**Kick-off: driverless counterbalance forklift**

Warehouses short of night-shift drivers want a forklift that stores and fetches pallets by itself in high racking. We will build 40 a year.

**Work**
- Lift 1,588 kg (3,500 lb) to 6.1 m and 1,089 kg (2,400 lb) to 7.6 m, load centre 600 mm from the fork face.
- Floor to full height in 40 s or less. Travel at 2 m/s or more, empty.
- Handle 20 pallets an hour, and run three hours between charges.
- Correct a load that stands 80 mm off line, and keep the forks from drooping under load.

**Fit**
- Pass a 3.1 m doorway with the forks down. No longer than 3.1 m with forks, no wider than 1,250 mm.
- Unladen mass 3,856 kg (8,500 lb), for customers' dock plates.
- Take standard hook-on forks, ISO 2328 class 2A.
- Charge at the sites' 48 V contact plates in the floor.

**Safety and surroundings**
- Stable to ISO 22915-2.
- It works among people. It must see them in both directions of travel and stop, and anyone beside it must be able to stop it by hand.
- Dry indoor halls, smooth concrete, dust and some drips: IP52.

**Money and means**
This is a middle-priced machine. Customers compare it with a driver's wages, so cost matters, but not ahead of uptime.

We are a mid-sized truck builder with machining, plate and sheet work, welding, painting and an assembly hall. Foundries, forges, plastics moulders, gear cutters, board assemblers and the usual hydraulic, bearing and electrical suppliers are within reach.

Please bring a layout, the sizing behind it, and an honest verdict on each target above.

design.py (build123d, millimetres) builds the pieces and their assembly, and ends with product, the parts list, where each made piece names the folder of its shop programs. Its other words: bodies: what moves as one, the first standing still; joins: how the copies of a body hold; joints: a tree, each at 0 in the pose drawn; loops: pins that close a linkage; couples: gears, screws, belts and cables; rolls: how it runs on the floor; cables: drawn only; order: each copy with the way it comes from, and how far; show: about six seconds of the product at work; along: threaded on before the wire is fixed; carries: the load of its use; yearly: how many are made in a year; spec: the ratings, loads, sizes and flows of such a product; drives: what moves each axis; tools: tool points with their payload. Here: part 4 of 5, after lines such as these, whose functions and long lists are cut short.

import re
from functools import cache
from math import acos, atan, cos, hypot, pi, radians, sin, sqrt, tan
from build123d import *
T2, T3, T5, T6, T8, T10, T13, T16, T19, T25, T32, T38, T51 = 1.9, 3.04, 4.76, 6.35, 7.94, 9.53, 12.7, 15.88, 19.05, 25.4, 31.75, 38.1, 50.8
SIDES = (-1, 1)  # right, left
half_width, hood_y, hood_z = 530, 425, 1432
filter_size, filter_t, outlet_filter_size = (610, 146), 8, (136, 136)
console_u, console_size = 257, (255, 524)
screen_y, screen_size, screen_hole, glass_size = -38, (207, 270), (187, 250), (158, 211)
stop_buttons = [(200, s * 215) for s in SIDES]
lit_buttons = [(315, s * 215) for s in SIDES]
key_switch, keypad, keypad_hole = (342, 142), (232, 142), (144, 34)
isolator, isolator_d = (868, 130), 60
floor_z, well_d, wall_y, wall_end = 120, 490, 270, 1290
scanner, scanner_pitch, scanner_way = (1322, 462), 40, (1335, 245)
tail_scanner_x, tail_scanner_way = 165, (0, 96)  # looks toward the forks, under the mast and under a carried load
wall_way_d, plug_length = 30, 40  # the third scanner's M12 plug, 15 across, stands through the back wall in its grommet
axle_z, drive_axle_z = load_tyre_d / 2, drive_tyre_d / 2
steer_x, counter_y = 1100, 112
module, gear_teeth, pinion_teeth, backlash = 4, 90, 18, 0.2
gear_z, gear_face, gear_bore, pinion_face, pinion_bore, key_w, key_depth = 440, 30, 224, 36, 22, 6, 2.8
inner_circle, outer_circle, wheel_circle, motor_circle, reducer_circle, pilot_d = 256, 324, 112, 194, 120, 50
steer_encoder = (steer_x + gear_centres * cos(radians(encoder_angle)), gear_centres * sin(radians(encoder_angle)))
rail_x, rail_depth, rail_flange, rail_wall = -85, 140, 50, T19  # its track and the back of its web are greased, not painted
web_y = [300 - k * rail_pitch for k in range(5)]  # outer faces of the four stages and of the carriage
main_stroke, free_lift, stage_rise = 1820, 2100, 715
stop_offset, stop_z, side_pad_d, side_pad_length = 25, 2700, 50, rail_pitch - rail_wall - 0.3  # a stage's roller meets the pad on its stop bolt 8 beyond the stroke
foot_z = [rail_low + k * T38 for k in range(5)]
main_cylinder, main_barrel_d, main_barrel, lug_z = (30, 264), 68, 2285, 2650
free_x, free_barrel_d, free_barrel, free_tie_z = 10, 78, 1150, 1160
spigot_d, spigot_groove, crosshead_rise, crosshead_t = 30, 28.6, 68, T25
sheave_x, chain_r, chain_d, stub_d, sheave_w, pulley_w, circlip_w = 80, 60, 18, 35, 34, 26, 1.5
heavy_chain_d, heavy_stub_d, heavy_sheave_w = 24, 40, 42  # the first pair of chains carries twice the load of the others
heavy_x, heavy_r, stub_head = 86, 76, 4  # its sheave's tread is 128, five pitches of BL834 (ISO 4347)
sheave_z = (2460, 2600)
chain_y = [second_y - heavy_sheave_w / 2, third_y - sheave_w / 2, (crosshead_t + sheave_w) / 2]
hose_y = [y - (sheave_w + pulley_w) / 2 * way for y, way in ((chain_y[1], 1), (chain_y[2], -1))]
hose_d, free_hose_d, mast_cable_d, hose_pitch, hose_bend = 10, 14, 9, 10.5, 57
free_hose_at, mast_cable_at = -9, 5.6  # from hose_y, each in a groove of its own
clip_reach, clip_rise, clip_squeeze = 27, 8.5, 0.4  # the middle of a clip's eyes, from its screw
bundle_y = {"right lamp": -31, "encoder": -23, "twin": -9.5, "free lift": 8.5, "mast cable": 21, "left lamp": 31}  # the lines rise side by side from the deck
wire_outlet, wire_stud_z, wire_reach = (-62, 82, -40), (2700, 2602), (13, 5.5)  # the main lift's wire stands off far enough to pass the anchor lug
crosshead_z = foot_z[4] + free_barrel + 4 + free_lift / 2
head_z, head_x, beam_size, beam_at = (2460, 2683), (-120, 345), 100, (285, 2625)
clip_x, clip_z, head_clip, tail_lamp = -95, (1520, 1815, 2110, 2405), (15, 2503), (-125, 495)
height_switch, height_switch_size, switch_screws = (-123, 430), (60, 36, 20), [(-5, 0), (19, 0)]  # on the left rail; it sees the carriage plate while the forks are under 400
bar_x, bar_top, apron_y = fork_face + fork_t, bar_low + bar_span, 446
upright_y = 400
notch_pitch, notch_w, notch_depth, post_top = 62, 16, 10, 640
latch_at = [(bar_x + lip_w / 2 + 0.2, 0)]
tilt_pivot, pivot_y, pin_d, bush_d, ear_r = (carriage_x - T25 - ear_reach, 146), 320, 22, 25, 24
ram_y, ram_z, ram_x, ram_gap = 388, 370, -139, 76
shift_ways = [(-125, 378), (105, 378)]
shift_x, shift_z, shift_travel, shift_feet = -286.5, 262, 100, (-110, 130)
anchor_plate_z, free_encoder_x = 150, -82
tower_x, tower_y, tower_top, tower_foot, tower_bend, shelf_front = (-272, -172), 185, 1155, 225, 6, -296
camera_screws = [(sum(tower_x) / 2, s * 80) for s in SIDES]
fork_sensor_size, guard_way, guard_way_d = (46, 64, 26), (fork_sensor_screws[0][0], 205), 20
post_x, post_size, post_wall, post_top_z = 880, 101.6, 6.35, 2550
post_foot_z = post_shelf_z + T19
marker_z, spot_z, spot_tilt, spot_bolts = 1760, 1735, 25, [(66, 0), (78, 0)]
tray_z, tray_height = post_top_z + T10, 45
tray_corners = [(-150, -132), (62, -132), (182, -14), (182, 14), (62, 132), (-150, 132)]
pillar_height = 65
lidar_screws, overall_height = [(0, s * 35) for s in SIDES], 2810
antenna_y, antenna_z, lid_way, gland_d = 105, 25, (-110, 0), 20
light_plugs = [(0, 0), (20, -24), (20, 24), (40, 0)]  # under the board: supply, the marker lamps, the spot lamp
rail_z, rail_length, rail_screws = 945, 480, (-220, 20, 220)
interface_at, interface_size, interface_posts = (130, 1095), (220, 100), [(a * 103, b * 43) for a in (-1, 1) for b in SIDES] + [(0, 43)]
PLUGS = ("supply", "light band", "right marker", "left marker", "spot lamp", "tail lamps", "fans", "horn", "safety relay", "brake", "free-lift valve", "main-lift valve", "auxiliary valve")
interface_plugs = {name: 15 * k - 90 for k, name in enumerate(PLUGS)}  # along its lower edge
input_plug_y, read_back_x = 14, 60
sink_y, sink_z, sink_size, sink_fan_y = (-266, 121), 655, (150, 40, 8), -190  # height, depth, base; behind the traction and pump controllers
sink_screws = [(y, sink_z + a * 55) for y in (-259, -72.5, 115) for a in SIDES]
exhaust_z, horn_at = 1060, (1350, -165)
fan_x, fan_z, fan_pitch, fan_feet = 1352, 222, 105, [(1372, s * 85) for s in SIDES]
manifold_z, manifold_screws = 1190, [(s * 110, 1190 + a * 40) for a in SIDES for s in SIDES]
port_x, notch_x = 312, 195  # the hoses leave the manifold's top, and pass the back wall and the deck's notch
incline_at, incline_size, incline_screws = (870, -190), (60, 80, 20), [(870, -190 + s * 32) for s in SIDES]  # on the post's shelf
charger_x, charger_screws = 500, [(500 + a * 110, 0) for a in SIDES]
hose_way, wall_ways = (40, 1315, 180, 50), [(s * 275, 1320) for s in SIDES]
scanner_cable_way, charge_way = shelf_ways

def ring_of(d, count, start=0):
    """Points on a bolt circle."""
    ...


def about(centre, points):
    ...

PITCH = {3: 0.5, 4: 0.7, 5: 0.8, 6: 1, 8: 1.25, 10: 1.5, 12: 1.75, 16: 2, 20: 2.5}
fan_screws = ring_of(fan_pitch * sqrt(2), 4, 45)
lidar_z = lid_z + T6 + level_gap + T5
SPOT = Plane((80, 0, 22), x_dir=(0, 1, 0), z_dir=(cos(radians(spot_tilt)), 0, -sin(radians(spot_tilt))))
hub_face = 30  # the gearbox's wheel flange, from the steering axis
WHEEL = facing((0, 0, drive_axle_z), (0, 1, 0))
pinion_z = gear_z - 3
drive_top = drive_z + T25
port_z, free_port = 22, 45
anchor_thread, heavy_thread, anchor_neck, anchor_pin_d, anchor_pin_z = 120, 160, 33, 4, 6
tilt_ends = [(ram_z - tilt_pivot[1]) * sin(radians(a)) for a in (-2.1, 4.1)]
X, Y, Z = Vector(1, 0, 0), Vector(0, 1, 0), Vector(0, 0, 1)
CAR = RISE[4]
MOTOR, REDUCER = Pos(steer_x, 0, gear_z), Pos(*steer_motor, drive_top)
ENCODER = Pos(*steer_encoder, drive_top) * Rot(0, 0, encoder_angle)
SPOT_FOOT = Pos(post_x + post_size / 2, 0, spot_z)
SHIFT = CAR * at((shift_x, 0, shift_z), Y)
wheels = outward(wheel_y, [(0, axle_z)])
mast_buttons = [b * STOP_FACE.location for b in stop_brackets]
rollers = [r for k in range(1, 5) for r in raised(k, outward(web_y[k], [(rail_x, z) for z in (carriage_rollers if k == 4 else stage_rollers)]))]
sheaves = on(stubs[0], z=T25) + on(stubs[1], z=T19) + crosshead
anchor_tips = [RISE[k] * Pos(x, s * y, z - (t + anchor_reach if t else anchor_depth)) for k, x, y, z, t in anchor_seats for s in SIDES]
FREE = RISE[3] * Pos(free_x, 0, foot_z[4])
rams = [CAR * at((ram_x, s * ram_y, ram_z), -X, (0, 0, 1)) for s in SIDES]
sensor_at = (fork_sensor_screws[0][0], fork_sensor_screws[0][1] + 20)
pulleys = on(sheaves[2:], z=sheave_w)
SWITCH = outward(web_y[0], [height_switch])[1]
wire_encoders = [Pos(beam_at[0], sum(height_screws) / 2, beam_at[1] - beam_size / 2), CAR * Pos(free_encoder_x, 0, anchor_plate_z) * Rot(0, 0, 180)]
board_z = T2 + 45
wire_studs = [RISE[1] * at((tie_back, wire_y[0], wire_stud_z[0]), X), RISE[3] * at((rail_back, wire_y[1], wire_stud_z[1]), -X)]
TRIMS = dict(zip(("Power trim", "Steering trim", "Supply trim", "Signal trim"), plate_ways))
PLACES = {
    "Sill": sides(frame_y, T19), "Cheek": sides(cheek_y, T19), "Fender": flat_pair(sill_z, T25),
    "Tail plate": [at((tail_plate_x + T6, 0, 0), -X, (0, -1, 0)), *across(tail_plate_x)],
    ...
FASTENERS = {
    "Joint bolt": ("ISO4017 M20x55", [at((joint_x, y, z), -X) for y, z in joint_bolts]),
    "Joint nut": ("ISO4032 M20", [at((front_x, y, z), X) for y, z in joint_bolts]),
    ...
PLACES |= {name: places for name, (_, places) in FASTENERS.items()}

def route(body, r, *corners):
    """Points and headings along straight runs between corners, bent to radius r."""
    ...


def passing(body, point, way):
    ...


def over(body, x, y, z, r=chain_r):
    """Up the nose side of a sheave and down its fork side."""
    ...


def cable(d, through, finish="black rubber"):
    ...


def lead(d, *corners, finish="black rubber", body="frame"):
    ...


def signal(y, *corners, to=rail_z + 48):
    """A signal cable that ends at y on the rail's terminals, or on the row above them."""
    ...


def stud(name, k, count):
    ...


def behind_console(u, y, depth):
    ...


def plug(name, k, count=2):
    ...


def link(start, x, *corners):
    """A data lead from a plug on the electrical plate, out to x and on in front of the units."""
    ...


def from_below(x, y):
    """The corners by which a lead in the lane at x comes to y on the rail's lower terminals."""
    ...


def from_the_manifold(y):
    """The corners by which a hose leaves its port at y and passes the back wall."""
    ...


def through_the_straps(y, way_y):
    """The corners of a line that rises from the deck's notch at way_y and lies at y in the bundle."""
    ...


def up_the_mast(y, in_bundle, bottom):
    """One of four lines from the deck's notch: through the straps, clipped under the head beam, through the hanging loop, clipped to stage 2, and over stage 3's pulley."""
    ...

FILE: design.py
def tail_lamp_cable(s, in_bundle, way_y):
    """Clipped up the outer rail and along the head plate, then down in the bundle."""
    x, rail, plate, (clip, z), end = clip_x - clip_reach, s * (web_y[0] + clip_rise), s * (web_y[0] + T25 + clip_rise), head_clip, plug_y["tail lamps"] + s * 5
    sag = [(240, plate, 2430), (300, s * 240, 2425), (345, s * 110, 2410)] if s < 0 else [(200, plate, 2430), (270, 290, 2430), (345, 220, 2530), (345, 150, 2460)]
    return cable(mast_cable_d, route("frame", 29, (x, rail, tail_lamp[1] + 22), (x, rail, 2428), (x + 30, plate, 2456), (clip - 30, plate, z), (clip + 8, plate, z))[:-1]
                 + route("frame", 70, (clip + 8, plate, z), (clip + 30, plate, z), *sag, (335, s * 45, 2350), *through_the_straps(in_bundle, way_y)[::-1], (notch_x, way_y, 1400))[:-1]
                 + route("frame", 29, (notch_x, way_y, 1400), (notch_x, way_y, 1330), (400, way_y, 1330), (700, s * 100, 1280), (980, s * 80, 1270), (1150, end, 1016), (plug_x, end, 1016), (plug_x, end, plug_z)))


def down_to_the_foot(y, *end):
    """From stage 3's pulley through the clip on stage 4's foot."""
    x = sheave_x - chain_r
    return route("inner stage", 40, (x, y, 660), (x, y, foot_z[4] + port_z), (94, y, foot_z[4] + port_z), *end)


def to_the_carriage(y, inner, *end):
    low = anchor_plate_z + T25 + clip_rise
    return (down_to_the_foot(y, (94, y, 330), (88, inner, 600), (88, inner, 1310), (free_x + chain_r, inner, 1390), (free_x + chain_r, inner, 1410))
            + over("crosshead", free_x, inner, crosshead_z + crosshead_rise)
            + route("carriage", 36, (free_x - chain_r, inner, 300), (free_x - chain_r, inner, low), (-140, inner, low), (-140, inner * 0.6, 690), *end))


STAGES = {"second stage": stage_rise, "third stage": 2 * stage_rise, "inner stage": 3 * stage_rise, "crosshead": 3 * stage_rise,
          **dict.fromkeys(("carriage", "tilt frame", "apron", "tilt barrel 1", "tilt barrel 2"), 3 * stage_rise + free_lift)}
plug_x, plug_y, plug_z = 1313, {name: interface_at[0] + y for name, y in interface_plugs.items()}, interface_at[1] - interface_size[1] / 2
light_ends = [(post_x + x, y, tray_z + board_z) for x, y in light_plugs]
tail_socket, gland_at = tail_scanner_x + 62, (post_x + lid_way[0], lid_way[1])
switch_socket = (SWITCH * Pos(-height_switch_size[0] / 2 - 12, 0, height_switch_size[2] / 2)).position
sensor_y = apron_y + T19 + fork_sensor_size[2] / 2
RED, ORANGE, GREY = "red plastic", "orange plastic", "grey plastic"
TC, PC, SC = "Traction controller", "Pump controller", "Steering controller"
lines = [(-hose_y[0] + a * hose_pitch / 2, -hose_y[1] - a * hose_pitch / 2) for a in SIDES] + [(hose_y[0] + a, hose_y[1]) for a in (free_hose_at, mast_cable_at)]  # on stage 3's pulley, and on the crosshead's

# Leaf chains, drawn as round cords: BL834 from the outer stage (23 kN each, breaking at 129), BL634 for the rest (11 kN each, breaking at 75)
chains = [cable(d, [[low, list(anchor_tips[first + k].position + Z * (length + anchor_neck + 10)), list(Z)]] + over(mid, x, s * y, z, r)
                + [[high, list(anchor_tips[last + k].position + Z * (length + anchor_neck + 10)), list(-Z)]], "blackened steel")
          for d, length, low, mid, high, x, y, z, r, first, last in (
              (heavy_chain_d, heavy_thread, "frame", "second stage", "third stage", heavy_x, chain_y[0], sheave_z[0], heavy_r, 0, 4),
              (chain_d, anchor_thread, "second stage", "third stage", "inner stage", sheave_x, chain_y[1], sheave_z[1], chain_r, 2, 6),
              (chain_d, anchor_thread, "inner stage", "crosshead", "carriage", free_x, chain_y[2], crosshead_z + crosshead_rise, chain_r, 8, 10))
          for k, s in enumerate(SIDES)]

# Oil, 24 l/min: tank, pump, manifold, cylinders, and back through the filter. Free lift and main lift each have their own seat valve, shut when dead, so the controller chooses which one moves.
# With the rated load the main lift needs 152 bar, and the free lift 128 and up to 30 more in its DN8 hose when cold. Both come down through the proportional valve, which lies behind the seat valves.
# If the forks come to rest on a beam, the pressure falls under the empty mast's and the seat valves shut before the chains go slack.
# Pressure and return go up the mast to the carriage's valve, which works tilt and side shift both ways.
hoses = [
    lead(25, (510, 290, 819.7), (620, 290, 819.7), (620, 215, 860)),  # suction
    lead(16, (620, 165, 947.7), (620, 165, 1190), (400, 190, 1190), (290, 190, 1190), (290, 130, 1190)),  # pressure
    lead(16, (290, -130, 1190), (290, -220, 1190), (385, -220, 1190), (385, -220, 1075.7)),  # return, through the filter
    *[cable(free_hose_d, route("frame", hose_bend, *from_the_manifold(y), (notch_x, y, 1180), (notch_x, s * main_cylinder[1], 900), (notch_x, s * main_cylinder[1], foot_z[1] + port_z),
                               (main_cylinder[0] + main_barrel_d / 2 + 22, s * main_cylinder[1], foot_z[1] + port_z))) for s, y in ((-1, -38), (1, 118))],  # main cylinders
    *[cable(hose_d, up_the_mast(y, bundle_y["twin"] + (k - 0.5) * hose_pitch, from_the_manifold(16 * k - 10)) + to_the_carriage(y, inner, (-211 - 14 * k, inner * 0.6, 690), (-211 - 14 * k, -115, 690)))
      for k, (y, inner) in enumerate(lines[:2])],  # to the carriage's valve
    cable(free_hose_d, up_the_mast(lines[2][0], bundle_y["free lift"], from_the_manifold(40))
          + route("inner stage", 100, (sheave_x - chain_r, lines[2][0], 660), (sheave_x - chain_r, lines[2][0], 520), (free_x + free_port + 26, 0, 365), (free_x + free_port + 26, 0, foot_z[4] + port_z + 24))),  # free lift
    *[cable(8, route("carriage", 26, (-196, -215 + 30 * (s + 1) + 12 * k, 665), (-196, -215 + 30 * (s + 1) + 12 * k, 574 - 14 * k - 14 * (s + 1)), (-196, s * (ram_y + 9 - 18 * k), 574 - 14 * k - 14 * (s + 1)), (-150, s * (ram_y + 9 - 18 * k), 520))
            + route(f"tilt barrel {n}", 26, (-135, s * (ram_y + 9 - 18 * k), 505), (-105, s * (ram_y + 9 - 18 * k), 470), (-105, s * (ram_y + 9 - 18 * k), ram_z + 47)))
      for n, s in ((1, -1), (2, 1)) for k in range(2)],  # tilt
    *[cable(8, route("carriage", 26, (-221, y0, 665), (-221, y0, 600), (-221, y, 530), (-190, y, 500), (-190, y, 440)) + route("tilt frame", 26, (-207, y, 412), (-209, y, z), (shift_x - 4, y, z), (shift_x, y, shift_z + 23)))
      for y0, (y, z) in zip((-235, -135), shift_ways)],  # side shift
]

# Rails. 48 V, 355 A, in 70 mm2: battery, isolator, main fuse, contactor, then the traction and pump controllers, and the steering controller through its own 40 A fuse.
# A rated lift while driving draws 300 A for half a minute; the two large controllers share a battery current limit of 330 A over CAN.
# The converter is fed ahead of the contactor, through a 15 A fuse, so that the logic runs first and stays alive in a stop. 24 V, 20 A: converter, fused terminals, then all logic, sensors and lamps.
# Safe 24 V, 3 A: through both force-guided contacts of the safety relay to the brake, the two seat valves and the auxiliary valve. The interface board switches each coil's other end
# and reads it back, so that the safety controller finds a shorted transistor or a welded contact, and either channel alone drops the brake and holds the load.
# Traction motor: traction controller, 3 x 25 mm2; they and the encoder's cable loop over the steering axis. Pump motor: pump controller, 3 x 35 mm2 and a sensor cable.
# Proportional lowering valve: the pump controller's current-regulated output, set over CAN. Steering motor: steering controller, one hybrid cable.
# Light band, each marker lamp, spot lamp, tail lamps, horn and the three fans: outputs of their own on the interface board.
# Safety controller, each on two channels: four stop buttons, three scanners, the wheel and steering encoders, the height switch, the main lift's draw wire, the pressure sensor, the inclination sensor,
# and the free lift's draw wire by CANopen Safety. An enable lead to each of the three motor controllers cuts its torque, and passes on its encoder's signal; the safety relay and the main contactor open with them.
# The two draw wires add up to the forks' height, the switch checks them at every lift, and the pressure gives the load. With more than 1089 kg the main-lift valve is shut at 6.1 m, and where the floor slopes too much the main lift stays down.
# The speed is held to what the one braked wheel can stop within the scanners' fields: 2.2 m/s empty; laden, 1.5 m/s nose first (1.3 m to stop) and 1 m/s forks first (0.9 m);
# 0.3 m/s, with gentle ramps, while the forks are above 400 or so low that they hide the third scanner's field. Loads ride with the forks' tops 300 up.
# CAN runs from the computer through the traction, pump and steering controllers to the bus terminals, and from there to the safety controller, the battery, the keypad and the mast cable.
# Ethernet switch: computer, lidar, screen, safety controller and camera. The mast cable rides with the hoses, and takes 24 V, CAN and the camera's Ethernet from the terminals to the junction box,
# whose module serves the fork sensors, the tilt and shift sensors and the carriage's valve. Signal and 24 V cables have several cores and carry their own return; the frame carries no current.
# Air comes in by the nose vents and their filter, passes the controllers' heat sink (0.1 K/W for 320 W), the motors and the tank, and leaves through a second filter in the back wall.
main_cable_d = 17
FUSE = [stud("Main fuse", k, 5) for k in range(5)]  # main out, battery in, converter out, steering in, steering out
power = [
    lead(main_cable_d, (665, 102, 714), (850, 102, 714), (856, 174, 820), (856, 174, 1150), (isolator[0], isolator[1] - 14, 1270), (isolator[0], isolator[1] - 14, hood_z - 88), finish=RED),
    lead(main_cable_d, (isolator[0], isolator[1] + 14, hood_z - 88), (isolator[0], isolator[1] + 14, 1270), (878, 198, 1150), (878, 198, 880), (1248, 240, 880), (1248, FUSE[1].Y, 880), (1332, FUSE[1].Y, 880), FUSE[1] + Z * 7, finish=RED),
    lead(main_cable_d, FUSE[0] - Y * 7, (1332, -100, 822), (1366, -135, 830), stud("Main contactor", 1, 2) + Y * 7, finish=RED),
    lead(main_cable_d, stud("Main contactor", 0, 2) - Z * 7, (1366, -215, 770), stud(TC, 0, 5) + Z * 7, finish=RED),
    lead(main_cable_d, (665, 78, 714), (830, 78, 714), (900, 215, 700), (1200, 215, 762), (1235, 100, 762), (1363, 100, 762), stud(PC, 4, 5) + Z * 7),
    *[lead(main_cable_d, a - Z * 7, a - Z * 30, a + (12, 0, -drop), b + (12, 0, -drop), b - Z * 30, b - Z * 7, finish=colour)
      for a, b, drop, colour in ((stud(TC, 0, 5), stud(PC, 0, 5), 100, RED), (stud(TC, 1, 5), stud(PC, 4, 5), 75, "black rubber"))],
    lead(6, stud(PC, 0, 5) + X * 5, stud(PC, 0, 5) + X * 24, FUSE[3] + X * 56, FUSE[3] + X * 5, finish=RED),
    lead(6, FUSE[4] + X * 5, FUSE[4] + X * 50, stud(SC, 0, 4) + X * 35, stud(SC, 0, 4) + X * 5, finish=RED),
    lead(6, stud(PC, 4, 5) + Y * 7, stud(PC, 4, 5) + (0, 45, 30), stud(SC, 1, 4) + Z * 35, stud(SC, 1, 4) + Z * 7),
    lead(6, FUSE[2] + X * 5, FUSE[2] + X * 36, (1367, -15, 788), (1367, 110, 788), (1339, 137, 759), (1339, 137, 787), finish=RED),  # to the converter
    lead(6, stud(SC, 1, 4) + X * 5, stud(SC, 1, 4) + X * 24, (1366, 149, 755), (1339, 149, 764), (1339, 149, 787)),
    lead(8, (1339, 177, 787), (1339, 177, 762), (1362, 200, 760), (1362, 200, 870), (1345, 185, 880), (1340, 185, rail_z - 48)),  # 24 V
    lead(6, (1352, 115, rail_z + 48), (1352, 115, 1020), (plug_x, plug_y["supply"], 1020), (plug_x, plug_y["supply"], plug_z), finish=RED),
    lead(6, (1345, 10, rail_z + 48), (1345, 10, 1028), (plug_x, plug_y["safety relay"], 1022), (plug_x, plug_y["safety relay"], plug_z), finish=RED),  # safe 24 V, out and back
    lead(5, (1340, 0, rail_z - 48), (1340, 0, 868), (1340, -32, 868), (1340, -32, rail_z - 48), finish=GREY),  # the safety relay's coils and feedback contacts
    lead(4, (1358, 125, rail_z + 48), (1358, 125, 1010), (1376, 100, 1012), (1376, -101, 1012), (1376, -101, 1051), (1349, -101, 1051), finish=RED),
    *[lead(4, (1355, y0, rail_z - 48), (1355, y0, z), (1355, y1, z), (1355, y1, rail_z - 48), finish=RED) for y0, y1, z in ((135, 62, 882), (145, -40, 875))],
    *[cable(11, route("frame", 35, stud(TC, k + 3, 5) + Z * 7, stud(TC, k + 3, 5) + Z * 52, (1255, stud(TC, k + 3, 5).Y, 762), (1255, stud(TC, k + 3, 5).Y, 975), (1120, k * 22 - 20, 985))
            + route("steering", 35, (1150, k * 34, 925), (1212, k * 34, 880), (1212, k * 34, gear_z + 306)), ORANGE) for k in (-1, 0, 1)],
    *[lead(13, stud(PC, k + 2, 5) + Z * 7, stud(PC, k + 2, 5) + Z * 52, (1272, stud(PC, k + 2, 5).Y, 762), (1272, stud(PC, k + 2, 5).Y - 40, 815 + 16 * k), (1272, -235, 815 + 16 * k), (960, -235, 815 + 16 * k),
           (840, -85 + 16 * k, 905), (700, -85 + 16 * k, 905 + 60), (700, -150 + 34 * k, 1070), (620, -150 + 34 * k, 1070), (620, -150 + 34 * k, 1013.7), finish=ORANGE) for k in (-1, 0, 1)],
    lead(10, stud(SC, 3, 4) + Z * 7, stud(SC, 3, 4) + Z * 42, (1240, 225, 752), (1200, 245, 830), (832, 120, 860), (832, 0, 860), (832, 0, drive_top + 265), finish=ORANGE),
    *[lead(11, (charger_x, s * 12, 65), (charger_x, s * 12, 150 + s * 8), (charge_way[0], charge_way[1] + s * 6, 150 + s * 8), (charge_way[0], charge_way[1] + s * 6, 714 + s * 7), (charge_way[0], 340 - s * 12, 714 + s * 7),
           (335, 340 - s * 12, 714 + s * 7), finish=colour) for s, colour in zip(SIDES, ("black rubber", RED))],  # charging; the battery keeps the contacts dead until it is docked
]

signals = [
    signal(60, *behind_console(console_u, screen_y, 45), (1130, 60, 1100)),
    *[signal(y, *behind_console(*where, depth), (1180, y, 1060)) for y, where, depth in ((-195, stop_buttons[0], 38), (-35, stop_buttons[1], 38), (-150, lit_buttons[0], 38), (195, lit_buttons[1], 38),
                                                                                        (175, key_switch, 38), (160, keypad, 30))],
    *[signal(y, (mast_buttons[k] * Pos(0, 0, -38)).position, (mast_buttons[k] * Pos(0, 0, -62)).position, (85, s * 400, 1340), (85, s * 275, 1340), (180, s * 275, 1320), (330, s * 275, 1320), (700, s * 85, 1250), (980, s * 85, 1200), (1060, y, 1030))
      for k, s, y in ((0, -1, -180), (1, 1, -50))],
    *[lead(6, (scanner[0] - 44, s * (scanner[1] - 44), 96), (1255, s * 383, 96), (scanner_way[0], s * scanner_way[1], 96), (scanner_way[0], s * scanner_way[1], 210), (1308, s * 258, 270), (1308, s * 258, 570),
           (x, s * 268, 620), (x, s * 268, z), (x, y, z), (x, y, rail_z - 48), finish=GREY) for s, x, y, z in ((-1, 1320, -190, 876), (1, 1352, -110, 862))],  # front scanners
    signal(-165, (tail_socket, *tail_scanner_way), (tail_socket + plug_length + 30, *tail_scanner_way), (*scanner_cable_way, tail_scanner_way[1]), (*scanner_cable_way, 735),
           (700, -140, 735), (830, -140, 735), (830, -140, 1018)),  # third scanner
    signal(75, (816, -18, lidar_z + 26), (*gland_at, lidar_z + 26), (*gland_at, tray_z + 22), (872, -8, tray_z + 22), (872, -8, 1018), (1000, 75, 1018)),  # lidar
    signal(plug_y["light band"], light_ends[0], (post_x, 0, 1000), (1000, plug_y["light band"], 1018), to=plug_z),  # the three lamps' returns branch off to their own plugs
    *[lead(3, (wall_end + 10, plug_y["light band"], 1018), (plug_x, plug_y[name], 1018), (plug_x, plug_y[name], plug_z)) for name in ("right marker", "left marker", "spot lamp")],
    *[signal(-100 + s * 10, (post_x + tray_corners[0][0] + 12, s * antenna_y, tray_z + antenna_z), (775, s * antenna_y, tray_z + antenna_z), (775, s * 14, tray_z + 14), (868, s * 14, tray_z + 14), (868, s * 14 + 4, 1005), (1000, -100 + s * 10, 1018), to=1035) for s in SIDES],

    *[lead(4, (post_x, s * (post_size / 2 - 8), marker_z), (post_x + 12, s * 9, marker_z), (post_x + 12, s * 9, tray_z + 6), (*end[:2], tray_z + 26), end) for s, end in zip(SIDES, light_ends[1:])],
    lead(6, (SPOT_FOOT * SPOT.location * Pos(0, 12, -36)).position, (955, 0, spot_z + 58), (955, 0, spot_z + 80), (896, 0, spot_z + 80), (896, 0, tray_z + 6), (*light_ends[3][:2], tray_z + 26), light_ends[3]),
    cable(8, route("steering", 26, (steer_x + 44, 0, gear_z + 392), (steer_x + 72, 0, gear_z + 392), (steer_x + 72, 17, 870), (steer_x + 20, 20, 900)) + route("frame", 26, (1085, 30, 985), (1150, -70, 1018), (1330, -70, 1018), (1330, -70, rail_z + 48)), GREY),
    cable(6, route("steering", 20, (steer_x, 76, gear_z + 345), (steer_x, 105, gear_z + 345), (steer_x, 105, 860), (steer_x, 50, 900)) + route("frame", 20, (1090, 55, 985), (1150, plug_y["brake"], 1018), (plug_x, plug_y["brake"], 1018), (plug_x, plug_y["brake"], plug_z))),  # brake
    signal(-25, (*steer_encoder, drive_top + 55), (*steer_encoder, 960), (1000, 150, 1000), (1200, 0, 1018)),
    *[signal(plug_y[name], (355, 40 * k, manifold_z), (700, 84 + 8 * k, manifold_z), (980, 84 + 8 * k, 1170), (1060, plug_y[name], 1030), to=plug_z) for k, name in enumerate(PLUGS[-3:])],  # valves
    lead(5, (355, -40, manifold_z), (700, -66, manifold_z), (980, -66, 1160), (1060, 58, 1018), (1388, 58, 1018), (1388, 58, 640), (1388, 30, 596), (1366, 30, 596), finish=GREY),  # proportional valve
    signal(-135, (356, -80, manifold_z), (700, -60, manifold_z), (980, -60, 1170), (1060, -135, 1030)),  # pressure sensor
    signal(-100, (incline_at[0] + incline_size[0] / 2 + 12, incline_at[1], post_foot_z + incline_size[2] / 2), (965, incline_at[1], post_foot_z + incline_size[2] / 2),
           (1005, -100, post_foot_z + incline_size[2] / 2), (1035, -100, 1018)),  # inclination sensor
    signal(-80, switch_socket, (90, switch_socket.Y, switch_socket.Z), (110, 300, 520), (110, 300, 1280), (170, 283, 1320), (330, 283, 1320), (700, 93, 1245), (980, 93, 1195), (1060, -80, 1030)),  # height switch
    lead(5, (655, -120, 982), (700, -120, 982), (725, -40, 930), (840, -40, 930), (930, -190, 930), (1265, -190, 880), (1265, -70, 880), (1376, -70, 880), (1386, 8, 760), (1386, 8, 596), (1366, 8, 596), finish=GREY),  # pump motor's sensor
    signal(130, (630, 65, 714), (630, 40, 714), (810, 55, 714), (810, 70, 990), (1000, 130, 1018)),  # battery's CAN
    *[lead(4, *start, (1386, s * 262, 290), (1386, s * 262, 1025), (plug_x, plug_y[name], 1025), (plug_x, plug_y[name], plug_z))
      for name, s, start in (("fans", 1, [(1368, 60, fan_z), (1368, 110, fan_z)]), ("horn", -1, [(horn_at[0], horn_at[1] - 26, 165), (horn_at[0], horn_at[1] - 50, 165)]))],
    *[lead(4, *start, (wall_end - 25, plug_y["fans"], 1018), (plug_x, plug_y["fans"], 1018), (plug_x, plug_y["fans"], plug_z))
      for start in ([(1238, sink_fan_y, sink_z + 60), (1238, sink_fan_y, 1000)], [(228, -40, exhaust_z + 60), (228, -16, 1302), (400, -16, 1302), (980, -76, 1190), (1100, 100, 1018)])],  # heat sink's fan, outlet fan
    lead(8, (1350, -45, rail_z + 48), (1350, -45, 1025), (plug_x, -10, 1060), (plug_x, -10, interface_at[1] + input_plug_y), (plug_x, interface_at[0] - interface_size[0] / 2, interface_at[1] + input_plug_y), finish=GREY),  # outputs
    lead(5, (1356, -55, rail_z + 48), (1356, -55, 1025), (plug_x + 8, -16, 1060), (plug_x + 8, -16, 1168), (plug_x, interface_at[0] + read_back_x, 1168), (plug_x, interface_at[0] + read_back_x, plug_z + interface_size[1]), finish=GREY),  # read-back
    *[link(plug(name, k), x, *corners, *from_below(x, y)) for name, k, x, corners, y in ((TC, 0, 1388, [], -160), (PC, 0, 1391, [], -75), (SC, 1, 1378, [(1378, 207, 840)], -95))],  # enable
    link(plug("Computer", 2, 5), 1388, (1388, -143, 900), plug(TC, 1) + (22, 5, 0), plug(TC, 1) + Y * 5),  # CAN, from the computer to the bus terminals
    *[link(plug(a, 1) + (0, 5, -5), 1388, (1388, plug(b, 0).Y - 6, 591), plug(b, 0) - (0, 6, 5)) for a, b in ((TC, PC), (PC, SC))],
    link(plug(SC, 0) + Y * 5, 1385, *from_below(1385, 120)),
    *[lead(5, (x, y0, rail_z + 48), (x, y0, z), (x, y1, z), (x, y1, rail_z + 48), finish=GREY)
      for x, z, y0, y1 in ((1361, 1040, 150, -30), (1345, 1040, 135, 85), (1338, 1030, 66, -62))],  # CAN to the safety controller, the camera's Ethernet, the safety controller's Ethernet
    lead(4, (1340, -175, 850), (1340, -175, rail_z - 48), finish=GREY),  # contactor's coil
    lead(6, (1349, -67, 1051), (1366, -67, 1051), (1366, 52, 1020), (1345, 52, 1015), (1345, 52, rail_z + 48), finish=GREY),  # the computer's Ethernet
    cable(mast_cable_d, up_the_mast(lines[3][0], bundle_y["mast cable"], [(1335, 143, rail_z + 48), (1335, 143, 1021), (1100, 143, 1021), (1000, 70, 1150), (400, 70, 1315), (notch_x, 70, 1315)])
          + to_the_carriage(*lines[3], (-211, lines[3][1] * 0.6, 690), (-211, 136, 690))),
    signal(-120, (beam_at[0] + 70, -195, 2537), (380, -195, 2537), (360, -120, 2450), (330, -35, 2350), *through_the_straps(bundle_y["encoder"], -23)[::-1],
           (notch_x, -23, 1330), (400, -23, 1330), (700, -68, 1230), (980, -68, 1180), (1100, -120, 1018)),  # the main lift's draw-wire encoder
    *[cable(1.5, [[low, list((encoder * Pos(*wire_outlet)).position), list(Z)], [high, list((hook * Pos(0, 0, reach)).position), list(Z)]], "stainless steel")
      for low, high, encoder, hook, reach in zip(("frame", "carriage"), ("second stage", "inner stage"), wire_encoders, wire_studs, wire_reach)],  # draw wires
    lead(6, (free_encoder_x - 54, 0, 137), (free_encoder_x - 54, 0, 600), (-211, 0, 625), (-211, 150, 625), (-211, 150, 645), body="carriage"),
    *[cable(4, route("carriage", 14, (-200, y, 645), (-200, y, 590), (-200, s * ram_y, 590), (-150, s * ram_y, 535)) + route(f"tilt barrel {n}", 14, (-125, s * ram_y, 515), (-88, s * ram_y, 470), (-88, s * ram_y, ram_z + 47)), GREY)
      for n, s, y in ((1, -1, 175), (2, 1, 235))],  # tilt sensors
    cable(4, route("carriage", 14, (-221, 165, 645), (-221, 165, 590), (-221, 112, 530), (-190, 112, 500), (-190, 112, 440))
          + route("tilt frame", 14, (-207, 112, 412), (-209, 112, shift_ways[1][1]), (shift_x, 112, shift_ways[1][1]), (shift_x, 150, shift_z + 60), (shift_x, 150, shift_z + 23)), GREY),  # shift sensor
    tail_lamp_cable(-1, bundle_y["right lamp"], -33), tail_lamp_cable(1, bundle_y["left lamp"], 100),
    cable(22, route("carriage", 40, (-235, 195, 735), (-284, 195, 745), (-284, 0, 770), (-284, -200, 770)) + passing("carriage", (-292, -262, 715), -Z) + passing("apron", (-326, -190, post_top + 3), Y), "black plastic"),  # energy chain
    *[lead(5, (-316, -170 + 10 * s, post_top - 8), (-316, -170 + 10 * s, 610), (-316, s * 429, 610), (-316, s * 429, 260), (guard_way[0], s * 429, guard_way[1]), (guard_way[0], s * sensor_y, guard_way[1]),
           (guard_way[0], s * sensor_y, sensor_at[1] + fork_sensor_size[1] / 2 + 10), body="apron") for s in SIDES],  # fork sensors
    lead(6, (tower_x[1], 0, tower_top - T5 - 110), (-150, 0, tower_top - T5 - 110), (-150, 0, 920), (-250, 0, 850), (-250, 0, 765), (-221, 136, 735), body="carriage"),
    lead(6, (-226, 136, 660), (-226, -60, 655), (-253, -120, 700), (-253, -153, 700), body="carriage"),  # coils of the carriage's valve
]


# ---------------------------------------------------------------- Pieces
def each(*names):
    """The copies of the pieces named; a name with a number is that copy."""
    return [c for n in names for c in ([f"{n}-{k + 1}" for k in range(len(PLACES[n]))] if n in PLACES else [n])]


def nth(name, *numbers):
    return [f"{name}-{k}" for k in numbers]


def made(material, finish, *names):
    return {n: {"folder": n.lower().replace(" ", "_"), "material": material, "finish": finish} for n in names}


def bought(what, *parts):
    """Each part: its name, material, finish, grams and threads."""
    return {n: {"bought": what, "material": m, "finish": f, "grams": g, **({"threads": [t for group in threads for t in group]} if threads else {})} for n, m, f, g, *threads in parts}


def thread(d, z0, z1, points=((0, 0),), male=False, plane=Plane.XY, pitch=None):
    ends = lambda x, y: [list(plane.from_local_coords((x, y, z))) for z in (z0, z1)]
    return [{"male": male, "d": d, "pitch": pitch or PITCH[d], **dict(zip(("from", "to"), ends(*p)))} for p in points]


BLACK, SLATE, WHITE = "#141416 paint", "#3c474f paint", "#eceff0 plastic"
S355, S235, STEEL, IRON, ALU, PA = "structural steel S355", "mild steel S235", "steel", "cast iron", "aluminium", "PA6-GF30"
back_frame = ("Back floor", "Sill", "Back wall", "Back joint plate", "Cheek", "Battery shelf", "Fender", "Pump shelf", "Back ledge", "Deck frame", "Tail plate", "Scanner bracket")
front_frame = ("Front floor", "Front joint plate", "Side wall", "Drive plate", "Post shelf", "Console frame", "Front ledge", "Nose post", "Keel")
outer_stage = ("Outer rail right", "Outer rail left", "Outer foot", "Foot gusset", "Anchor tie", "Head plate", "Head beam", "Anchor hanger", "Mast trunnion", "Mast pad")
second_stage = (*nth("Stage rail", 1, 2), "Second foot", "Second cheek", "Second tie", "Anchor lug", "Anchor rib", "Cylinder lug", "Sheave stub", "Second mid tie")
third_stage = (*nth("Stage rail", 3, 4), "Third foot", "Third cheek", "Third tie", "Pulley stub", "Third mid tie")
inner_stage = (*nth("Stage rail", 5, 6), "Inner foot", "Inner tie", "Cylinder saddle", "Clip post")
carriage = ("Carriage plate", "Carriage rib", "Roller plate", "Chain plate", "Carriage shelf", "Shelf gusset", *nth("Pin ear", 1, 2, 3, 4))
tilt_frame = ("Tilt plate", "Bush ear", *nth("Pin ear", 5, 6, 7, 8))
apron = ("Upper bar", "Lower bar", "Apron upright", "Upper hook")
welded = {c.rpartition("-")[0] for c in each(*back_frame, *front_frame, *outer_stage, *second_stage, *third_stage, *inner_stage, *carriage, *tilt_frame, *apron, "Guard post", "Guard rail", "Post", "Post foot", "Post cap")}
button_thread = thread(22, 0, -18, male=True, pitch=1.5)
port = thread(16, 12, free_port, [(0, port_z)], plane=Plane.YZ, pitch=1.5)

pieces = {
    **made(S355, BLACK, *sorted(welded), "Pillow block", "Crosshead", "Lower hook", "Ram lug", "Stop bracket", "Carriage stop", "Barrel collar"),
    **made(S235, BLACK, "Ballast slab", "Outer slab", "Top slab", "Shoulder slab", "Nose slab", "Skirt", "Tip pad", "Camera tower", "Spot bracket", "Head lid", "Axle flag"),
    **made(S235, "zinc steel", "Electrical plate", "Fan bracket", "Panel spine", "Mast shim", "Trunnion cap"),
    **made("steel DC01", SLATE, "Hood", "Hood cheek", "Deck", "Nose panel"), **made("steel DC01", BLACK, "Head tray"),
    **made("ASA", WHITE, "Front panel right", "Front panel left", "Back panel right", "Back panel left"),
    **made("aluminium 5052-H32", BLACK, "Screen plate", "Levelling plate"), **made("aluminium 6061-T6", "aluminium", "Levelling spacer"),
    **made("acrylic", "#22e64a plastic", "Light band"), **made("FR4", "green", "Light board", "Interface board"),  # the interface board is lacquered once its parts are soldered on
    **made("steel C45", "blackened steel", "Drive rim", "Wheel spacer"), **made("steel C45", "zinc steel", "Wheel hub"), **made("steel C45", "steel", "Encoder pinion"),
    **made("alloy steel 42CrMo4", "steel", "Wheel axle", "Steering gear", "Steering pinion", "Crosshead axle", "Tilt pin"),
    **made("acetal (POM)", "black plastic", "Hose pulley", "Mixed pulley", "Bearing segment", "Slide strip"),
    "Side pad": {**made("phosphor bronze", "bronze", "Side pad")["Side pad"], "threads": thread(16, 0, side_pad_length)},
    **{n: {**made(S355, BLACK, n)[n], "threads": thread(16, t, 0, [(x, s * y) for s in SIDES])}
       for n, t, x, y in (("Third foot", T38, heavy_x - heavy_r, chain_y[0]), ("Inner foot", T38, sheave_x - chain_r, chain_y[1]), ("Chain plate", T25, free_x - chain_r, chain_y[2]))},
    **{n: {"bought": designation} for n, (designation, _) in FASTENERS.items()},
    **{n: {"bought": FASTENERS[n][0], "finish": "zinc steel"} for n in ("Hood screw", "Deck screw", "Nose screw", "Skirt screw", "Collar bolt", "Collar washer")},
    **bought("spring pin ISO 8752 4 x 24", ("Anchor pin", "spring steel", "blackened steel", 2)), **bought("spring pin ISO 8752 3 x 28", ("Encoder pin", "spring steel", "blackened steel", 1)),
    **bought("drive-in grease nipple 6 mm", ("Grease nipple", STEEL, "zinc steel", 3)),
    **bought("safety relay, two force-guided contacts in series with feedback, 24 V 6 A", ("Safety relay", "PC", "yellow plastic", 240)),
    **bought("heat sink profile 150 x 40, cut to 387", ("Heat sink", ALU, "aluminium", 2400, thread(5, 0, -sink_size[2], sink_screws), thread(4, -sink_size[1], 14 - sink_size[1], about((sink_fan_y, sink_z), fan_screws)))),
    **bought("safety inclination sensor, two axes, two channels, PL d, 24 V", ("Inclination sensor", PA, "black plastic", 150)),
    **bought("warning sounder 24 V 5 W, stud M6", ("Horn", PA, "black plastic", 90, thread(6, 0, -10, male=True))),
    **bought("snap-in flush pull 112 x 54, white, for 5 mm", ("White pull", "ABS", WHITE, 25)),
    **bought("snap-in flush pull 112 x 54, black, for 2 mm", ("Grey pull", "ABS", "#22262a plastic", 25)),
    **bought("touch panel 10.4 inch, 24 V 12 W", ("Touchscreen", "PC-ABS", "black plastic", 1300), ("Screen glass", "glass", "#c3d2ea plastic", 120)),
    **bought("CAN keypad, four keys, 24 V", ("Keypad", PA, "black plastic", 120), ("Keypad keys", "silicone", "#d8d8d8 plastic", 30)),
    **bought("emergency stop button 22 mm, two channels, 24 V 6 A", ("Stop button", PA, "black plastic", 45, button_thread), ("Stop head", "PC", "#d21f1f plastic", 15)),
    **bought("palm button 22 mm, 24 V", ("Lit button", PA, "black plastic", 40, button_thread), ("Button cap", "PC", "white plastic", 10)),
    **bought("key switch 22 mm, 24 V", ("Key switch", PA, "black plastic", 50, button_thread), ("Key knob", STEEL, "chrome", 15)),
    **bought("panel nut M22 x 1.5", ("Button nut", PA, "black plastic", 3, thread(22, 0, 5, pitch=1.5))),
    **bought("battery isolator switch 48 V 400 A", ("Isolator", PA, "black plastic", 450, thread(isolator_d, 0, -20, male=True, pitch=1.5)), ("Isolator knob", PA, "#c0202a plastic", 60)),
    **bought("panel nut M60 x 1.5", ("Isolator nut", PA, "black plastic", 8, thread(isolator_d, 0, 5, pitch=1.5))),
    **bought("hexagon spacer M6 x 65, male and female", ("Head pillar", STEEL, "zinc steel", 40, thread(6, 0, -10, male=True), thread(6, pillar_height, pillar_height - 14))),
    **bought("hexagon spacer M3 x 45", ("Light spacer", "brass", "brass", 7, thread(3, 0, 12), thread(3, 45, 33))),
    **bought("hexagon spacer M3 x 10, male and female", ("Interface spacer", "brass", "brass", 2, thread(3, 0, -4.5, male=True), thread(3, 10, 3))),
    **bought("navigation lidar, 360 degrees, 24 V 10 W", ("Lidar", ALU, BLACK, 800, thread(5, 0, 12, lidar_screws)), ("Lidar window", "PC", "#4a1512 plastic", 150)),
    **bought("antenna 2.4 and 5 GHz, bulkhead mount", ("Antenna", "ASA", "black plastic", 90, thread(12, 0, -12, male=True))),
    **bought("LED marker lamp 24 V 1 W, stud M6", ("Marker lamp", "PC", "#c9c4c0 plastic", 45, thread(6, 0, -8, male=True))),
    **bought("LED warning lamp, red, 24 V 1 W, stud M6", ("Tail lamp", "PC", "#c0202a plastic", 20, thread(6, 0, -10, male=True))),
    **bought("LED spot lamp, blue, 24 V 10 W", ("Spot lamp", ALU, BLACK, 480, thread(5, T5 - 40, T5 - 27, spot_bolts)), ("Spot lens", "PC", "#aab4c2 plastic", 30)),
    **bought("press-on polyurethane tyre 254 x 127 x 165 on a steel band, load-wheel compound", ("Load tyre", "polyurethane", "black rubber", 7000)),
    **bought("press-on polyurethane tyre 343 x 114 x 203 on a steel band", ("Drive tyre", "polyurethane", "black rubber", 11000)),
    **bought("taper roller bearing 32208", ("Bearing cone", STEEL, STEEL, 340), ("Bearing cup", STEEL, STEEL, 190)),
    **bought("shaft seal 50 x 80 x 8", ("Wheel seal", "rubber NBR", "black rubber", 30)),
    **bought("helical-bevel wheel gearbox 20:1, 1200 N m", ("Gearbox case", IRON, "dark grey paint", 42000, thread(12, gear_z, gear_z - 22, ring_of(inner_circle, 8, 22.5)), thread(8, gear_z, gear_z - 20, ring_of(motor_circle, 4, 45))),
             ("Gearbox output", STEEL, STEEL, 9000, thread(12, hub_face, hub_face + 20, ring_of(wheel_circle, 5), plane=WHEEL)), ("Gearbox countershaft", STEEL, STEEL, 6000), ("Gearbox input", STEEL, STEEL, 450)),
    **bought("AC traction motor 48 V 4.5 kW, 2450 rpm, with spring brake 45 N m and safety encoder", ("Traction stator", ALU, "aluminium", 23000), ("Traction rotor", STEEL, STEEL, 12500),
             ("Traction brake", STEEL, "blackened steel", 5200), ("Traction encoder", ALU, "yellow plastic", 300)),
    **bought("four-point slewing bearing 214 x 350 x 51 with centring spigots, sealed", ("Slewing inner", STEEL, STEEL, 10400), ("Slewing outer", STEEL, STEEL, 10000, thread(12, 51, 6, ring_of(outer_circle, 8, 22.5)))),
    **bought("servo motor 48 V 750 W, 3000 rpm, with planetary gearbox 40:1", ("Steering reducer", STEEL, STEEL, 3200), ("Steering output", STEEL, STEEL, 1300, thread(8, pinion_z - drive_top + 1, pinion_z - drive_top + 24)),
             ("Steering sun", STEEL, STEEL, 100), ("Steering stator", ALU, BLACK, 2600), ("Steering rotor", STEEL, STEEL, 900)),
    **bought("shaft end washer 8.4 x 32 x 3", ("Pinion washer", STEEL, "zinc steel", 17)),
    **bought("multi-turn absolute safety encoder 58 mm on a bearing block, 24 V", ("Steering encoder", ALU, "aluminium", 650), ("Encoder shaft", "stainless steel", "stainless steel", 55)),
    **bought("AC motor controller 48 V 350 A with safe torque off", (TC, ALU, "#24508c plastic", 1900)), **bought("AC motor controller 48 V 450 A with a proportional valve driver", (PC, ALU, "#24508c plastic", 1900)),
    **bought("servo drive 48 V 60 A with safe torque off", (SC, ALU, "black plastic", 1100)), **bought("contactor 48 V 400 A, coil 24 V", ("Main contactor", PA, "black plastic", 800)),
    **bought("fuse block 80 V with fuses of 355 A, 40 A and 15 A", ("Main fuse", PA, "#d9d4c4 plastic", 350)), **bought("DC converter 48 V to 24 V, 20 A", ("Converter", ALU, "aluminium", 900)),
    **bought("navigation computer with wireless, Ethernet and CAN, 24 V 25 W", ("Computer", ALU, "dark grey paint", 1500)), **bought("top hat rail 35 x 7.5", ("Top hat rail", STEEL, "zinc steel", 160)),
    **bought("modular safety controller 24 V with encoder, analogue, CANopen Safety and Ethernet modules", ("Safety controller", "PC", "yellow plastic", 1100)), **bought("Ethernet switch, eight ports, 24 V", ("Network switch", "PC", "grey plastic", 280)),
    **bought("terminal block, 24 V, with fused ways and bus terminals", ("Terminal block", "PA6", "grey plastic", 260)), **bought("fan 120 x 25, 24 V 4 W", ("Fan", "PBT-GF30", "black plastic", 170)),
    **bought("safety laser scanner 275 degrees, 24 V 4 W", ("Scanner", ALU, BLACK, 670, thread(6, 0, -14, [(0, a * scanner_pitch / 2) for a in SIDES]))),
    **bought("lithium iron magnesium phosphate battery 48 V 264 Ah with fuse, protection circuit, thermistors and charging contactor", ("Battery", STEEL, "#30343a paint", 180000)),
    **bought("charging contact plate 48 V 150 A", ("Charge collector", PA, "copper", 1300)),
    **bought("hydraulic tank 36 l with return filter and breather", ("Oil tank", STEEL, "dark grey paint", 22000)),
    **bought("pump unit: AC motor 48 V 9 kW with gear pump 11 cm3", ("Pump motor", ALU, "aluminium", 42000), ("Gear pump", ALU, STEEL, 4200)),
    **bought("valve manifold: relief 180 bar, free-lift and main-lift seat valves, proportional lowering and auxiliary valves, two-channel safety pressure sensor; coils 24 V", ("Manifold", ALU, "aluminium", 7500)),
    **bought("valve block with two 4/3 sections, double coils 24 V", ("Carriage valve", STEEL, "blackened steel", 3600)),
    **bought("combined mast roller bearing 4.459, 101.2 x 28, with weld-in hub 50 and adjustable side roller", ("Roller hub", STEEL, STEEL, 800), ("Mast roller", STEEL, STEEL, 1050)),
    **bought("circlip DIN 471 60 x 2", ("Roller circlip", "spring steel", "blackened steel", 13)),
    **bought("leaf chain sheave bearing 35 x 120 x 34", ("Sheave inner", STEEL, STEEL, 320), ("Chain sheave", STEEL, STEEL, 1600)),
    **bought("leaf chain sheave bearing 40 x 146 x 42", ("Heavy sheave inner", STEEL, STEEL, 440), ("Heavy sheave", STEEL, STEEL, 3300)),
    **bought("circlip DIN 471 40 x 1.75", ("Heavy circlip", "spring steel", "blackened steel", 6)), **bought("shim ring DIN 988 40 x 50 x 1", ("Wheel shim", STEEL, STEEL, 5)),
    **bought("circlip DIN 471 30 x 1.5", ("Barrel circlip", "spring steel", "blackened steel", 3)),
    **bought("circlip DIN 471 35 x 1.5", ("Sheave circlip", "spring steel", "blackened steel", 5)), **bought("circlip DIN 471 22 x 1.2", ("Tilt circlip", "spring steel", "blackened steel", 2)),
    **bought("single-acting hydraulic lift cylinder 55/50 x 1820 with hose-burst valve", ("Main barrel", STEEL, BLACK, 26000, port), ("Main rod", STEEL, "chrome", 36000, thread(16, lug_z - foot_z[1], lug_z - foot_z[1] - 32))),
    **bought("hydraulic free-lift cylinder 63/45 x 1050 with hose-burst valve", ("Free barrel", STEEL, BLACK, 18500, port),
             ("Free rod", STEEL, "blackened steel", 14500, thread(16, crosshead_z - foot_z[4], crosshead_z - foot_z[4] + 24, male=True))),
    **bought("hydraulic cylinder 55/20 x 25 with trunnions, holding valve and position sensor", ("Tilt barrel", STEEL, BLACK, 1900), ("Tilt rod", STEEL, "chrome", 650)),
    **bought("hydraulic cylinder 40/20 x 200 on feet, with position sensor", ("Shift barrel", STEEL, BLACK, 2400), ("Shift rod", STEEL, "chrome", 1080, thread(12, upright_y, upright_y - 26))),
    **bought("hose fitting M16 x 1.5", ("Port fitting", STEEL, "zinc steel", 55, thread(16, 0, -12, male=True, pitch=1.5))),
    **bought("adjustable elbow fitting M16 x 1.5", ("Port elbow", STEEL, "zinc steel", 120, thread(16, 0, -12, male=True, pitch=1.5))),
    **bought("leaf chain anchor bolt M16, class 10.9, for BL834", ("Heavy anchor", STEEL, "zinc steel", 510, thread(16, heavy_thread, 0, male=True))),
    **bought("leaf chain anchor bolt M16 for BL634", ("Chain anchor", STEEL, "zinc steel", 330, thread(16, anchor_thread, 0, male=True))),
    **{n: v for size, name, g in (("12 x 6", "Post grommet", 1), ("20 x 19", "Guard grommet", 3), ("30 x 8", "Scanner grommet", 4), ("30 x 8", "Wall grommet", 4), ("30 x 13", "Shelf grommet", 5), ("24 x 19", "Cheek grommet", 4), ("24 x 25", "Plate grommet", 5))
       for n, v in bought(f"grommet {size}", (name, "rubber EPDM", "black rubber", g)).items()},
    **{n: v for name, (_, _, width, height) in {"Hose trim": hose_way, **TRIMS}.items()
       for n, v in bought(f"edge trim, cut to {2 * (width + height)}", (name, "rubber EPDM", "black rubber", round(0.08 * (width + height)))).items()},
    **bought("sealing strip 2 x 2", ("Console seal", "rubber EPDM", "black rubber", 7)), **bought("self-adhesive foam tape 10 x 4", ("Band gasket", "foam", "black rubber", 5)),
    **bought("self-adhesive closed-cell foam tape 20 x 4", ("Post seal", "foam", "black rubber", 5)),
    **bought("double-sided acrylic foam tape 25 x 2", ("Spine tape", "foam", "grey plastic", 30)),
    **bought("cable gland M20 x 1.5, IP68, for 5 to 9 mm", ("Lid gland", "PA6", "black plastic", 12, thread(gland_d, 0, -T6 - 7, male=True, pitch=1.5))),
    **bought("panel nut M20 x 1.5", ("Gland nut", PA, "black plastic", 3, thread(gland_d, 0, 5, pitch=1.5))),
    **{name: bought(f"air filter mat G4 in a frame of magnet strip, {size[0]} x {size[1]} x {filter_t}", (name, "foam", "black rubber", g))[name]
       for name, size, g in (("Inlet filter", filter_size, 150), ("Outlet filter", outlet_filter_size, 45))},
    **bought("inductive safety switch, two outputs, PL d, 24 V", ("Height switch", PA, "#d9a400 plastic", 70)),
    **bought("twin hose clip 10 + 10, steel with a rubber lining", ("Hose clip", STEEL, "zinc steel", 20)), **bought("twin hose clip 14 + 9, steel with a rubber lining", ("Mixed clip", STEEL, "zinc steel", 20)),
    **bought("draw-wire eye stud M6, 10 high", ("Wire stud", STEEL, "zinc steel", 5, thread(6, 0, -8, male=True))),
    **bought("draw-wire eye stud M6, 17.5 high", ("Long stud", STEEL, "zinc steel", 9, thread(6, 0, -8, male=True))),
    **bought("finger guard for a 120 fan", ("Fan guard", STEEL, "zinc steel", 45)),
    **bought("cable clamp 9 mm", ("Cable clip", "PA6", "black plastic", 4)), **bought("draw-wire safety encoder 3 m, two channels, PL d, with deflection roller, 24 V", ("Wire encoder", ALU, "#c9a227 paint", 800)),
    **bought("PTFE-lined plain bearing bush 22 x 25 x 30", ("Tilt bush", "phosphor bronze", "bronze", 28)), **bought("PTFE-lined plain bearing bush 22 x 25 x 20", ("Lug bush", "phosphor bronze", "bronze", 19)),
    **bought("forged fork ISO 2328 class 2A, 100 x 40 x 1050", ("Fork", "alloy steel 42CrMo4", BLACK, 45000, thread(notch_w, bar_top + 34, bar_top, latch_at))),
    **bought("fork latch pin M16", ("Fork latch", STEEL, "zinc steel", 140, thread(notch_w, bar_top + 52, bar_top, latch_at, True))),
    **bought("under-pallet distance sensor 24 V", ("Fork sensor", ALU, "#8a97a3 paint", 140)),
    **bought("3D pallet camera with lamp, 24 V 15 W", ("Pallet camera", ALU, BLACK, 3200, thread(6, 0, -14, [(0, y) for _, y in camera_screws]))),
    **bought("junction box with a CAN input and output module, 24 V", ("Junction box", "PC", "black plastic", 450)),
}

# ---------------------------------------------------------------- What moves
ANCHORS = [*nth("Heavy anchor", 1, 2), *nth("Chain anchor", 1, 2), *nth("Heavy anchor", 3, 4), *nth("Chain anchor", *range(3, 9))]  # in the order of their lock nuts
CLIPS = ["Hose clip-1", "Mixed clip-1", "Hose clip-2", "Mixed clip-2", "Hose clip-3", "Mixed clip-3", "Hose clip-4", "Cable clip-11"]  # in the order of their screws
PULLEYS = ["Hose pulley-1", "Mixed pulley-1", "Hose pulley-2", "Hose pulley-3"]  # in the order of their sheaves


def anchor_sets(*numbers):
    return [ANCHORS[k - 1] for k in numbers] + nth("Anchor nut", *numbers)


def hubs(*numbers):
    return nth("Roller hub", *numbers) + nth("Roller circlip", *numbers)


def clipped(*numbers):
    return [CLIPS[k - 1] for k in numbers] + nth("Hose clip screw", *numbers)


bodies = {
    "frame": [],
    "steering": each("Gearbox case", "Traction stator", "Traction brake", "Traction encoder", "Steering gear", "Slewing inner", "Steering pin", "Inner ring screw", "Motor screw"),
    "drive wheel": each("Gearbox output", "Drive rim", "Drive tyre", "Wheel bolt"), "countershaft": each("Gearbox countershaft"), "traction rotor": each("Traction rotor", "Gearbox input"),
    "steering pinion": each("Steering pinion", "Steering output", "Pinion washer", "Pinion screw"), "steering rotor": each("Steering rotor", "Steering sun"),
    "encoder pinion": each("Encoder pinion", "Encoder shaft", "Encoder pin"),
    **{f"load wheel {k}": each(f"Wheel hub-{k}", f"Load tyre-{k}", *nth("Bearing cup", 2 * k - 1, 2 * k), *nth("Wheel seal", 2 * k - 1, 2 * k)) for k in (1, 2)},
    "second stage": each(*second_stage, "Main rod", "Rod screw", *hubs(1, 2, 3, 4), "Heavy sheave inner", "Heavy circlip", *nth("Stop bolt", 3, 4), *nth("Side pad", 3, 4),
                         *anchor_sets(3, 4), *nth("Tension nut", 3, 4), *nth("Anchor pin", 3, 4), "Heavy keeper", *clipped(3, 4), "Long stud"),
    "third stage": each(*third_stage, *hubs(5, 6, 7, 8), *nth("Sheave inner", 1, 2), *nth("Sheave circlip", 1, 2), *nth("Stop bolt", 5, 6), *nth("Side pad", 5, 6), *anchor_sets(5, 6), "Chain keeper"),
    "inner stage": each(*inner_stage, *hubs(9, 10, 11, 12), "Free barrel", "Saddle screw", "Saddle washer", "Port elbow", *anchor_sets(7, 8, 9, 10), *clipped(5, 6), "Wire stud",
                        *nth("Tension nut", 5, 6), *nth("Anchor pin", 5, 6), "Carriage stop", "Carriage stop screw"),
    "crosshead": each("Free rod", "Crosshead", "Crosshead axle", "Crosshead keeper", *nth("Sheave inner", 3, 4), *nth("Sheave circlip", 3, 4)),
    "carriage": each(*carriage, *hubs(*range(13, 21)), *anchor_sets(11, 12), *clipped(7, 8), *nth("Tilt pin", 1, 2), *nth("Tilt circlip", 1, 2, 5, 6), "Ram lug", "Lug bush", "Ram screw",
                     "Camera tower", "Tower screw", "Pallet camera", "Camera screw", "Carriage valve", "Valve screw", "Junction box", "Junction screw", "Wire encoder-2", *nth("Wire encoder screw", 3, 4)),
    "tilt frame": each(*tilt_frame, *nth("Tilt bush", 1, 2), *nth("Tilt pin", 3, 4), *nth("Tilt circlip", 3, 4, 7, 8), "Bearing segment", "Segment screw", "Shift barrel", "Shift screw", *nth("Plate grommet", 3, 4)),
    "apron": each(*apron, "Grease nipple", "Lower hook", "Hook screw", "Shift rod", "Shift rod screw", "Fork", "Fork latch", "Guard post", "Guard rail", "Guard bolt", "Guard grommet", "Fork sensor", "Sensor screw"),
    **{f"tilt rod {k}": [f"Tilt rod-{k}", f"Tilt bush-{k + 2}"] for k in (1, 2)},
    **{f"{body} {k + 1}": [c] for body, names in (("tilt barrel", ["Tilt barrel"]), ("roller", ["Mast roller"]), ("sheave", ["Heavy sheave", "Chain sheave"]), ("pulley", PULLEYS))
       for k, c in enumerate(each(*names))},
}


def joint(name, kind, parent, child, where, axis, limits=None):
    where = where.position if isinstance(where, Location) else where
    return {"name": name, "type": kind, "on": parent, "moves": child, "at": list(where), "axis": list(axis), **({"range": list(limits)} if limits else {})}


def spinner(body, parent, where, axis=Y):
    return joint(body, "hinge", parent, body, where, axis)


stage_range = (-stage_rise, main_stroke - stage_rise)
carriers = ["second stage", "third stage", "inner stage", "carriage", "carriage"]
sheave_carriers = ["second stage"] * 2 + ["third stage"] * 2 + ["crosshead"] * 2
joints = [
    joint("steer", "hinge", "frame", "steering", MOTOR, Z, (-90, 90)), joint("traction", "hinge", "steering", "drive wheel", (steer_x, 0, drive_axle_z), Y),
    spinner("countershaft", "steering", (steer_x, counter_y, 380), Z), spinner("traction rotor", "steering", MOTOR, Z),
    spinner("steering pinion", "frame", REDUCER, Z), spinner("steering rotor", "frame", REDUCER, Z), spinner("encoder pinion", "frame", ENCODER, Z),
    *[spinner(f"load wheel {k + 1}", "frame", w) for k, w in enumerate(wheels)],
    joint("main lift", "slide", "frame", "second stage", (rail_x, 0, 1200), Z, stage_range),
    joint("third lift", "slide", "second stage", "third stage", (rail_x, 0, 1200 + stage_rise), Z, stage_range),
    joint("inner lift", "slide", "third stage", "inner stage", (rail_x, 0, 1200 + 2 * stage_rise), Z, stage_range),
    joint("free ram", "slide", "inner stage", "crosshead", FREE * Pos(0, 0, free_barrel), Z, (-free_lift / 2, 0)),
    joint("free lift", "slide", "inner stage", "carriage", CAR * Pos(rail_x, 0, 300), Z, (-free_lift, 0)),
    joint("tilt", "hinge", "carriage", "tilt frame", CAR * Pos(tilt_pivot[0], 0, tilt_pivot[1]), Y, (-2, 4)),
    joint("side shift", "slide", "tilt frame", "apron", SHIFT, Y, (-shift_travel, shift_travel)),
    *[joint(f"tilt barrel {k + 1}", "hinge", "carriage", f"tilt barrel {k + 1}", ram, Y, (-3, 3)) for k, ram in enumerate(rams)],
    *[joint(f"tilt rod {k + 1}", "slide", f"tilt barrel {k + 1}", f"tilt rod {k + 1}", ram, X, tilt_ends) for k, ram in enumerate(rams)],
    *[spinner(f"roller {k + 1}", carriers[k // 4], r) for k, r in enumerate(rollers)],
    *[spinner(f"sheave {k + 1}", sheave_carriers[k], r) for k, r in enumerate(sheaves)],
    *[spinner(f"pulley {k + 1}", sheave_carriers[k + 2], r) for k, r in enumerate(pulleys)],
]

couples = [
    {"follows": "countershaft", "drive": "traction", "ratio": -4, "between": ["Gearbox countershaft-1", "Gearbox output-1"], "unit": True},
    {"follows": "traction rotor", "drive": "countershaft", "ratio": -5, "between": ["Gearbox input-1", "Gearbox countershaft-1"], "unit": True},
    {"follows": "steering pinion", "drive": "steer", "ratio": -gear_teeth / pinion_teeth, "between": ["Steering pinion-1", "Steering gear-1"]},
    {"follows": "encoder pinion", "drive": "steer", "ratio": -gear_teeth / pinion_teeth, "between": ["Encoder pinion-1", "Steering gear-1"]},
    {"follows": "steering rotor", "drive": "steering pinion", "ratio": 40, "between": ["Steering sun-1", "Steering output-1"], "unit": True},
    {"follows": "third lift", "drive": "main lift", "ratio": 1, "cable": True},
    {"follows": "inner lift", "drive": "third lift", "ratio": 1, "cable": True},
    {"follows": "free ram", "drive": "free lift", "ratio": 0.5, "cable": True},
]

# Cylinders are rated at 165 bar; the relief valve opens at 180. The free lift is rated at the carriage, after its 2:1 chains.
drives = [
    {"joint": "traction", "by": ["Traction stator-1", "Traction rotor-1"], "rated": 330, "peak": 560, "speed": 735, "brake": True},
    {"joint": "steer", "by": ["Steering stator-1", "Steering rotor-1"], "rated": 400, "peak": 800, "speed": 60},
    {"joint": "main lift", "by": ["Main barrel-1", "Main rod-1"], "rated": 78000, "peak": 85000, "speed": 83, "brake": True},
    {"joint": "free lift", "by": ["Free barrel-1", "Free rod-1"], "rated": 25500, "peak": 28000, "speed": 250, "brake": True},
    {"joint": "tilt", "by": ["Tilt barrel-1", "Tilt rod-1"], "rated": 15200, "peak": 16600, "speed": 2, "brake": True},
    {"joint": "side shift", "by": ["Shift barrel-1", "Shift rod-1"], "rated": 15500, "peak": 16900, "speed": 50, "brake": True},
]

# ---------------------------------------------------------------- Joins and order of assembly
def joined(how, first, *others):
    """Joins copy to copy where there are as many of each, else each to the one."""
    out = []
    for other in others:
        a, b = (each(*n) if isinstance(n, list) else each(n) for n in (first, other))
        count = max(len(a), len(b))
        out += [[a[k * len(a) // count], b[k * len(b) // count], how] for k in range(count)]
    return out


outer_rails = ["Outer rail right", "Outer rail left"]
joins = [
    # MAG fillet welds; the deck frame is welded from below, and the hood is TIG welded and ground.
    # The sheave stubs, the roller hubs, the outer foot with its gussets, the mid ties, the anchor lugs and the upper hook are bevelled and welded right through; the bevels in the plates are not drawn
    # The anchor tie is bevelled too, and its welds to the rails are ground flush where the collars lie.
    *joined("weld", "Sill", "Back floor", "Back wall", "Back joint plate", "Battery shelf", "Fender"), *joined("weld", "Cheek", "Back wall", "Fender", "Tail plate"), *joined("weld", "Back wall", "Scanner bracket"),
    *[j for wall in ("Back wall", "Back joint plate") for j in joined("weld", wall, "Back floor", "Battery shelf", "Pump shelf", "Back ledge", "Deck frame")],
    *joined("weld", "Front floor", "Front joint plate", "Side wall", "Nose post", "Keel"), *joined("weld", "Front joint plate", "Side wall", "Drive plate", "Keel", "Front ledge"),
    *joined("weld", "Side wall", "Drive plate", "Post shelf", "Console frame", "Front ledge"), *joined("weld", "Front ledge", "Nose post"),
    *joined("weld", "Outer foot", "Foot gusset"), *joined("weld", "Anchor rib", "Second tie", "Anchor lug"),
